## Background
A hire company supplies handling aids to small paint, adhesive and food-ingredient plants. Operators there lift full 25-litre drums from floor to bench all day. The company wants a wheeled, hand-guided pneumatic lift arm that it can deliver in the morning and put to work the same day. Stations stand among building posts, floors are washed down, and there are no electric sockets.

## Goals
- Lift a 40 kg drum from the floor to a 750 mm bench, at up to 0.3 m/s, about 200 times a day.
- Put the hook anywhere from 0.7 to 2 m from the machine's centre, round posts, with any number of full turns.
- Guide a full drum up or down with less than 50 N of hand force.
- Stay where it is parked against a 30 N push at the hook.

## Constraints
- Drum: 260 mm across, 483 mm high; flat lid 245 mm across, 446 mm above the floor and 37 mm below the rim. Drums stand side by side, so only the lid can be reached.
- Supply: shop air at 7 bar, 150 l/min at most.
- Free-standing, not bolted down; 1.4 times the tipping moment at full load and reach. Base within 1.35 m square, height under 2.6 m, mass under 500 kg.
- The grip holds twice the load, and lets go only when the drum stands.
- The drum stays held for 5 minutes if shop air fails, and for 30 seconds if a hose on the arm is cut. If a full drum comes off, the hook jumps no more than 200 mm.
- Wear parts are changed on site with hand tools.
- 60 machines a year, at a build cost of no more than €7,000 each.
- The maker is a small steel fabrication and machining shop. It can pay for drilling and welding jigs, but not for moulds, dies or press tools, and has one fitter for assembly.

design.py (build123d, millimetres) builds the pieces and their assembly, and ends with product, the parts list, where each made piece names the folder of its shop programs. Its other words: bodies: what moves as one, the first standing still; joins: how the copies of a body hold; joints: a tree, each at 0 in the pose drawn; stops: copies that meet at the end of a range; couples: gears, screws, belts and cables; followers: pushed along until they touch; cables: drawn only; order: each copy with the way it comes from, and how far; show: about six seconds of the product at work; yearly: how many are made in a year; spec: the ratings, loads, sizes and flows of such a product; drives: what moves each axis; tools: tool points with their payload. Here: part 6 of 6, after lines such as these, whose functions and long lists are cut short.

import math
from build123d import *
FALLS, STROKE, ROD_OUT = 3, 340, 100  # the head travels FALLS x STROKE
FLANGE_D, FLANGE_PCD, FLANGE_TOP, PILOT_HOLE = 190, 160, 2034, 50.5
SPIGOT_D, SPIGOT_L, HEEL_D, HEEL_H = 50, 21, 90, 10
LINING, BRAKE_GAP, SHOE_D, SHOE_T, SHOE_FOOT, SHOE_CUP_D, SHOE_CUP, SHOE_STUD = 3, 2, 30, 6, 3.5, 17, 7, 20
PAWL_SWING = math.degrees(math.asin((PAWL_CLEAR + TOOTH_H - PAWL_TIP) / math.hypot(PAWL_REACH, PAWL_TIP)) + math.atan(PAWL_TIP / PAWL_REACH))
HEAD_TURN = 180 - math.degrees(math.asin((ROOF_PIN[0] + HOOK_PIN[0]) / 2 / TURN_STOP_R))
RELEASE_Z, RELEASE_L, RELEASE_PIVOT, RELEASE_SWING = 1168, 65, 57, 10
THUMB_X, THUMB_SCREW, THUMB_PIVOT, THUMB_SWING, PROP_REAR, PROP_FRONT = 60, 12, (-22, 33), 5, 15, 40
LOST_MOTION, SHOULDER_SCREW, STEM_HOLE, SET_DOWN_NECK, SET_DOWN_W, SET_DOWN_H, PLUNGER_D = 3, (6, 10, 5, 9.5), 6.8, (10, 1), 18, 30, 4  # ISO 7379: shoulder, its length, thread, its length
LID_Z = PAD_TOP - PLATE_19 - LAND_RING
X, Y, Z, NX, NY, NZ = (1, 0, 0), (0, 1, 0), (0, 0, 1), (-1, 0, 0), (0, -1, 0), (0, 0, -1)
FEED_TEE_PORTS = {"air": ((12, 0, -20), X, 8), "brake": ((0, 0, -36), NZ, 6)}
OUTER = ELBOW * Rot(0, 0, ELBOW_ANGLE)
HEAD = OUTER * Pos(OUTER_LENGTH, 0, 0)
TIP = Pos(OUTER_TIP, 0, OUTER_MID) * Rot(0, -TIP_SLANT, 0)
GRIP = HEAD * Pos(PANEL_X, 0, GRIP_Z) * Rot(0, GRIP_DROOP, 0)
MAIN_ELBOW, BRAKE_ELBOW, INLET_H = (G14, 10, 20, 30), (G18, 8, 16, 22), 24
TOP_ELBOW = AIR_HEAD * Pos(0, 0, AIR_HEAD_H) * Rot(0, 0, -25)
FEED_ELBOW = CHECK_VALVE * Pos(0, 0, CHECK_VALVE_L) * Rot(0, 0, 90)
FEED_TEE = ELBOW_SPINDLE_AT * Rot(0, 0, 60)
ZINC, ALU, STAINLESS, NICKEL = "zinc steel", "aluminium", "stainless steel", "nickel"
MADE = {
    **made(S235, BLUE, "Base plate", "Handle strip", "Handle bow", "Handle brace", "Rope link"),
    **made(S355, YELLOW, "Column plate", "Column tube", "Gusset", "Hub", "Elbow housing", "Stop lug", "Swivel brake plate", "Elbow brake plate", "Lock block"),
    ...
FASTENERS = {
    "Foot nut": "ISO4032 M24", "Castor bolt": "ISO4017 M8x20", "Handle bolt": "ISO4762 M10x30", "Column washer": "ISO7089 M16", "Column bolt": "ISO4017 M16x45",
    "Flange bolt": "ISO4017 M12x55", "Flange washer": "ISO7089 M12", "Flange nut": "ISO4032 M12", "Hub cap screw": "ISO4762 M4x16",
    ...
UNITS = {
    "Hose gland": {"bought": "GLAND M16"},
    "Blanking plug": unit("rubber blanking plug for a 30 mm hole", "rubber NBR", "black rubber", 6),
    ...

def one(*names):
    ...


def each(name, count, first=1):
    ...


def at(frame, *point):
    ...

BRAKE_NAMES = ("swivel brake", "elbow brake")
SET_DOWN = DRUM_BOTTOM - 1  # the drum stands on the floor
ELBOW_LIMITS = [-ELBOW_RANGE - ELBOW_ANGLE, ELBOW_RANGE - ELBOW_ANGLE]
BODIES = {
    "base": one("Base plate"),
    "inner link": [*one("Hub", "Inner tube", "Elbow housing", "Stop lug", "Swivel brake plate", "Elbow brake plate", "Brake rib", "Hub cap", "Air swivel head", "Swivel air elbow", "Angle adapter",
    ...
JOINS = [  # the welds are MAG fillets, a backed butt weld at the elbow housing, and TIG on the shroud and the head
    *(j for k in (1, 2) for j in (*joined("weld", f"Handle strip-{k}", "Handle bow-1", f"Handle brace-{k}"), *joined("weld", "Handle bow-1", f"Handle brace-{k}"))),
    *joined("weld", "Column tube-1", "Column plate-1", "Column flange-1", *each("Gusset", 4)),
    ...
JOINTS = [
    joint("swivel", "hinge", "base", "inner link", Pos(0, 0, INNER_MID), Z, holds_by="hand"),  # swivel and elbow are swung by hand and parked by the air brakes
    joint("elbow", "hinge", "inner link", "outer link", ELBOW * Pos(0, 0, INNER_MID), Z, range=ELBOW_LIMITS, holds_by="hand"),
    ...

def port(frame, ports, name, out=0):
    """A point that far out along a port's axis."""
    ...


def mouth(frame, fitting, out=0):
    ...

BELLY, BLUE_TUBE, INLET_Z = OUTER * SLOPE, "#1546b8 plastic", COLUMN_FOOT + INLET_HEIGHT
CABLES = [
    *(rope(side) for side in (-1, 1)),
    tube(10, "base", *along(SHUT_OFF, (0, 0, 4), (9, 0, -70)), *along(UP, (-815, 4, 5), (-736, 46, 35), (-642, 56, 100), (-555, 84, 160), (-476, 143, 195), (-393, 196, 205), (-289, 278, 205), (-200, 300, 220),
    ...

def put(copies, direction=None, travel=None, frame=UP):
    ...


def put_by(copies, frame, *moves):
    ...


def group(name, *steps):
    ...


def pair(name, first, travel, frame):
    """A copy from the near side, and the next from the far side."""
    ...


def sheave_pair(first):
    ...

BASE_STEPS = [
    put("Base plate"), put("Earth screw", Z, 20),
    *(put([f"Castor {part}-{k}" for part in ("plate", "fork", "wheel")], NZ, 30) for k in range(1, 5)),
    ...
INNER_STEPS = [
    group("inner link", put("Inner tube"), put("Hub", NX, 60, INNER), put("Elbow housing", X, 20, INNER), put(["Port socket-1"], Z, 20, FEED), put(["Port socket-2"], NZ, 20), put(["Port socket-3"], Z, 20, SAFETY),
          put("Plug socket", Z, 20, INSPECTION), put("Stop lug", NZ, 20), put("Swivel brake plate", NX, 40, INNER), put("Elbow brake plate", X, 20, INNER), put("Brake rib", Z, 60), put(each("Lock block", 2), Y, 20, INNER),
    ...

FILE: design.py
OUTER_STEPS = [
    group("outer link", put("Outer tube"), put("Outer end plate", NX, 20, OUTER), put("Elbow spindle", Z, 110),
          group("disc", put("Elbow disc"), put("Stop post", Z, 10)), put("@disc", Z, 160), put(each("Disc screw", 4), Z, 20), put("Elbow buffer", Z, 15),
          put("Elbow seal", Z, 130), put("Elbow bearing cone", Z, 120),  # before the O-rings; a split drift laid on the disc presses the seal home as the link is raised
          put(["Elbow O-ring-1"], Z, 90), put(["Elbow O-ring-2"], Z, 70), put("Feed tee", NZ, 15),
          group("lift", put(one("Lift cylinder", "Lift rod")), put("Bulkhead", X, 180, OUTER), put(each("Cylinder screw", 4), X, 30, OUTER), put("Rod nut", X, 40, OUTER),
                group("block", put("Sheave block"), put("Catch pawl", Z, 40), put("Pawl pin", NY, 30, OUTER), put("Block pin", NY, 40, OUTER), *pair("Block spacer", 1, 15, OUTER), *sheave_pair(1),
                      *pair("Pin screw", 1, 20, OUTER), put("Slider", NZ, 10), put(each("Slider screw", 2), NZ, 15), put(each("Rope stop", 2), NX, 15, OUTER), put("Rope keeper", NY, 55, OUTER)),
                put("@block", X, 40, OUTER),
                group("tip sheaves", put("Catch rack"), put("Rack bush", NY, 10, OUTER), *pair("Tip spacer", 1, 10, OUTER), *sheave_pair(3), *pair("Tip spacer", 3, 15, OUTER), *sheave_pair(5),
                      put("Axle sleeve", NY, 20, OUTER), put(each("Rope keeper", 2, 2), NY, 55, OUTER)),
                put("@tip sheaves", X, 200, OUTER)),  # the unit is reeved on the bench, with the tip sheaves on a slave pin that the axle pushes out
          put("@lift", X, 1050, OUTER), put(each("Bulkhead screw", 2), Z, 20), put(each("Bulkhead screw", 2, 3), NZ, 20),
          put("Tip axle", Y, 100, OUTER), put("Axle washer", NY, 5, OUTER), put("Axle screw", NY, 20, OUTER),
          group("tip cap", put("Tip cap"), put("Sight hole screw", X, 15, OUTER * TIP), put("Sight hole nut", NX, 25, OUTER * TIP)),
          put("@tip cap", X, 40, OUTER), put(each("Tip cap screw", 2), NY, 10, OUTER), put(each("Tip cap screw", 2, 3), Y, 10, OUTER), put(each("Tip cap screw", 2, 5), Z, 10),
          put("Holder stud", NZ, 10), put(["Holder nut-1"], NZ, 30), put(["Holder nut-2"], NZ, 15), put("Hose holder", NZ, 15), put("Holder sleeve", NX, 30, OUTER),
          group("guide", put("Ring spider"), put("Tip ring", Z, 20), put(each("Rope bush", 2), Z, 55), put("Rope guide", Z, 30)),
          put("@guide", NZ, 40), put(each("Guide screw", 2), NZ, 35), {"put": each("Cable tie", 3), "in_place": "tied"},
          put("Breather", NZ, 25), put("Line filter", NZ, 20), put(each("Line filter screw", 2), NZ, 12),
          put("Holding valve", NZ, 25), put("Flow fuse", NX, 15, OUTER), put("Trip valve", NZ, 20), put(each("Trip valve screw", 2), NZ, 35), put("Hose splitter", NZ, 20), put(each("Splitter screw", 2), NZ, 40)),
    put("@outer link", NZ, 130), put(["Elbow bearing cone-2"], Z, 60), put("Elbow tab washer", Z, 40), put("Elbow nut", Z, 40),
    put("Brake O-ring", Z, 15), put("Tube gland", Z, 20), put("Elbow cap", Z, 30), put("Brake tee", Z, 15),
    group("shroud", put("Shroud belly"), put("Shroud near side", NY, 20, OUTER), put(each("Shroud lug", 3), Z, 20), put("Rating plate", NY, 10, OUTER), put(each("Plate rivet", 4), NY, 10, OUTER),
          put("Lift regulator", Z, 170, BELLY), put(each("Lift regulator nut", 2), NZ, 12, BELLY), put("Priority valve", X, 15, BELLY),
          put("Main regulator", Z, 140, BELLY), put("Main regulator flange", NZ, 30, BELLY), put("Main regulator nut", NZ, 30, BELLY),
          put(one("Pressure gauge", "Pressure gauge dial"), NZ, 45, BELLY), put("Pressure gauge nut", Z, 140, BELLY)),
    put("@shroud", NZ, 170), put(each("Shroud screw", 3), NY, 10, OUTER),  # the tubes go in through the open far side
    put("Shroud far side", Y, 20, OUTER), put(each("Shroud screw", 6, 4), Y, 10, OUTER),
]
HEAD_STEPS = [
    group("head", put("Head floor"), put("Grip prop", Z, 20), put("Grip tube", Z, 20), put("Head cover", Z, 100), put("Head roof", Z, 20),
          *(put_by(each("Panel nut", 3, first), HEAD, (-4, 0, 0), (0, inward, 0), (30, 0, 0)) for first, inward in ((1, 16), (4, -16))),
          *(put_by([f"Hatch nut-{k}"], HEAD, (0, -20, 0), (100, 0, 0)) for k in (3, 4)), *(put_by([f"Hatch nut-{k}"], HEAD, (0, -20, 0), (0, 0, 40), (100, 0, 0)) for k in (1, 2)),
          put(each("Tube grommet", 4), Z, 10), put(["Tube grommet-5", "Hose grommet-1"], NZ, 10), put("Coil tray", Z, 10), put("Head shaft", Z, 30), put_by("Shaft nut", HEAD, (0, 0, -22), (80, 0, 0)),
          put("Coil connector", Z, 10), put(each("Connector screw", 2), NZ, 10), put(one("Hose clip band", "Hose clip liner"), Z, 10), put("Hose clip screw", Z, 12), put("Roof pin", Z, 15),
          put(one("Release valve", "Release lever"), NX, 10, HEAD), put(each("Head valve screw", 2, 9), X, 110, HEAD),
          put_by(one("Set-down valve", "Set-down plunger"), HEAD, (0, 0, 10), (0, -6, 0), (0, 0, 70), (0, 24, 0), (100, 0, 0)),
          put("Chain bolt", Y, 25, HEAD), put("Chain nut", NY, 20, HEAD), put("Chain lock nut", NY, 10, HEAD), {"put": one("Pull chain"), "in_place": "opened"},
          put_by("Selector valve", HEAD, (0, -4, 0), (0, 0, 120), (0, -16, 0), (100, 0, 0)), put(each("Head valve screw", 2, 5), Y, 10, HEAD),
          put_by("Empty regulator", HEAD, (4, 0, 0), (0, -20, 0), (110, 0, 0)), put(each("Head valve screw", 2, 3), NX, 10, HEAD),
          put_by("Ejector", HEAD, (0, 30, 0), (100, 0, 0)), put(each("Head valve screw", 2, 7), NY, 10, HEAD),
          put("Grip latch", X, 110, HEAD), put(each("Head valve screw", 2, 11), NX, 10, HEAD), put("Distributor", X, 110, HEAD), put(each("Head valve screw", 2), NX, 10, HEAD),
          group("panel", put("Head panel"), put(each("Toggle valve", 2), NX, 25, HEAD), put(each("Toggle nut", 2), X, 22, HEAD), put("Load regulator", NX, 25, HEAD), put("Load regulator nut", X, 25, HEAD),
                put(one("Vacuum gauge", "Vacuum gauge dial"), X, 40, HEAD), put("Vacuum gauge nut", NX, 35, HEAD)),
          put("@panel", X, 220, GRIP), put(each("Panel screw", 6), X, 10, HEAD),
          group("hatch", put("Head hatch"), put("Air store", Y, 10, HEAD), put(each("Store screw", 2), NY, 12, HEAD)), put("@hatch", Y, 10, HEAD), put(each("Hatch screw", 4), Y, 10, HEAD),
          put("Grip collar", X, 210, GRIP), group("collar screw", put("Collar screw"), put("Collar nut", NZ, 15, GRIP)), put("@collar screw", Z, 12, GRIP),
          put(one("Thumb valve", "Thumb lever"), NY, 30, GRIP), put(each("Thumb valve screw", 2), Y, 35, GRIP), put("Grip", X, 110, GRIP),
          group("stem", put("Stem"), put("Stem pin", Z, 20)), put("@stem", NZ, 85), put(each("Stem screw", 4), NZ, 22), put("Stem nut", NZ, 55),
          group("pad", put("Pad plate"), put(one("Pad seal", "Land ring"), NZ, 10), put("Vacuum relief valve", Z, 15), put(each("Tool post", 3), Z, 10),
                group("flange", put("Tool flange"), put(["Stem nut-2"], NZ, 10)), put("@flange", Z, 30),
                put(each("Post washer", 3), Z, 10), put(each("Post screw", 3), Z, 55), put("Vacuum tee", Z, 60)),
          put("@pad", NZ, 50),
          group("hook", put("Swivel block"), put("Swivel bush", NZ, 20), put("Hook pin", NX, 15, HEAD)), put("@hook", Z, 60),
          put(one("Thrust housing washer", "Thrust balls", "Thrust shaft washer"), Z, 32), put("Shaft washer", Z, 25), put("Slotted nut", Z, 25), put("Split pin", NY, 30, HEAD),
          *(s for n, travel in (("Rope link", 10), ("Link washer", 10), ("Link bolt", 20)) for s in pair(n, 1, travel, HEAD)),
          put("Link spacer", X, 20, HEAD), *pair("Link washer", 3, 10, HEAD), *pair("Link bolt", 3, 20, HEAD),
          put(each("Rope terminal", 2), Z, 20), put(each("Terminal nut", 2), X, 20, HEAD), *pair("Terminal bolt", 1, 25, HEAD)),
    put("@head", X, 200, HEAD), put("Drum", NZ, 50),
]

product = {
    "name": "Mobile pneumatic rope balancer with folding jib, 40 kg",
    "yearly": 60,
    "pieces": {**MADE, **{name: {"bought": size, "finish": ZINC} for name, size in FASTENERS.items()}, **UNITS},
    "bodies": BODIES,
    "joins": JOINS,
    "joints": JOINTS,
    "stops": [*({"joint": "elbow", "at": limit, "between": one("Stop lug", "Elbow buffer")} for limit in ELBOW_LIMITS),
              *({"joint": name, "at": BRAKE_GAP, "between": [f"Brake lining-{k}", disc]} for k, (name, disc) in enumerate(zip(BRAKE_NAMES, one("Swivel disc", "Elbow disc")), 1)),
              *({"joint": "head turn", "at": s * HEAD_TURN, "between": one("Roof pin", "Hook pin")} for s in (-1, 1)),
              {"joint": "set down", "at": 0, "between": one("Stem", "Stem screw")}, {"joint": "set down", "at": LOST_MOTION, "between": one("Stem", "Head floor")},
              {"joint": "catch", "at": 0, "between": one("Catch pawl", "Sheave block")}, {"joint": "catch", "at": PAWL_SWING, "between": one("Catch pawl", "Catch rack")}],
    "followers": [{"joint": "plunger", "between": one("Set-down plunger", "Stem"), "toward": -1}],
    "couples": [{"follows": "piston", "drive": "lift", "ratio": 1 / FALLS, "cable": True}],
    # 1680 N of pull at 6 bar and 1820 N at 6.5, over three falls at 93%; head and load weigh 470 N. The brakes hold 88 and 79 N m at 6.5 bar
    "drives": [{"joint": "lift", "by": one("Lift cylinder", "Lift rod"), "rated": 520, "peak": 560, "speed": 300, "brake": True},  # its brake is the holding valve
               *({"joint": name, "by": [f"Brake cylinder-{k}", f"Brake rod-{k}"], "rated": 1800, "peak": 1950, "speed": 20} for k, name in enumerate(BRAKE_NAMES, 1))],
    "tools": [{"on": "Pad plate-1", "at": tuple(at(HEAD, 0, 0, LID_Z)), "payload_kg": 40}],  # the pad is for flat lids, with no closure within its 200 mm
    "cables": CABLES,
    "order": [*BASE_STEPS, *INNER_STEPS, *OUTER_STEPS, *HEAD_STEPS],
    "show": [{"move": {"lift": SET_DOWN, "thumb": THUMB_SWING}, "seconds": 1.3}, {"move": {"lift": -200, "thumb": 0}, "seconds": 1.5},
             {"move": {"swivel": -70, "elbow": 110, "head turn": 60}, "seconds": 2}, {"move": dict.fromkeys(BRAKE_NAMES, BRAKE_GAP), "seconds": 0.2},
             {"move": {"lift": SET_DOWN, "thumb": THUMB_SWING}, "seconds": 1.5}, {"move": {"lift": SET_DOWN + LOST_MOTION, "set down": LOST_MOTION}, "seconds": 0.2},
             {"move": {"release": RELEASE_SWING}, "seconds": 0.4}],
    "spec": {"grams": 457000,
             "loads": [{"on": "Pad plate-1", "newtons": 400, "way": NZ}, {"in": "Inner tube-1", "bar": 8}, {"joint": "elbow", "newton_metres": 310},
                       *({"joint": name, "newtons": 2100} for name in BRAKE_NAMES)],
             "flows": [{"of": "air", "bar": 7, "in": (0, 0, FLANGE_TOP - SPIGOT_L), "out": tuple(mouth(TOP_ELBOW, MAIN_ELBOW, -12)), "bore": 6},
                       {"of": "air", "bar": 7, "in": tuple(mouth(FEED_ELBOW, MAIN_ELBOW)), "out": tuple(port(FEED_TEE, FEED_TEE_PORTS, "air")), "bore": 4}]},
}
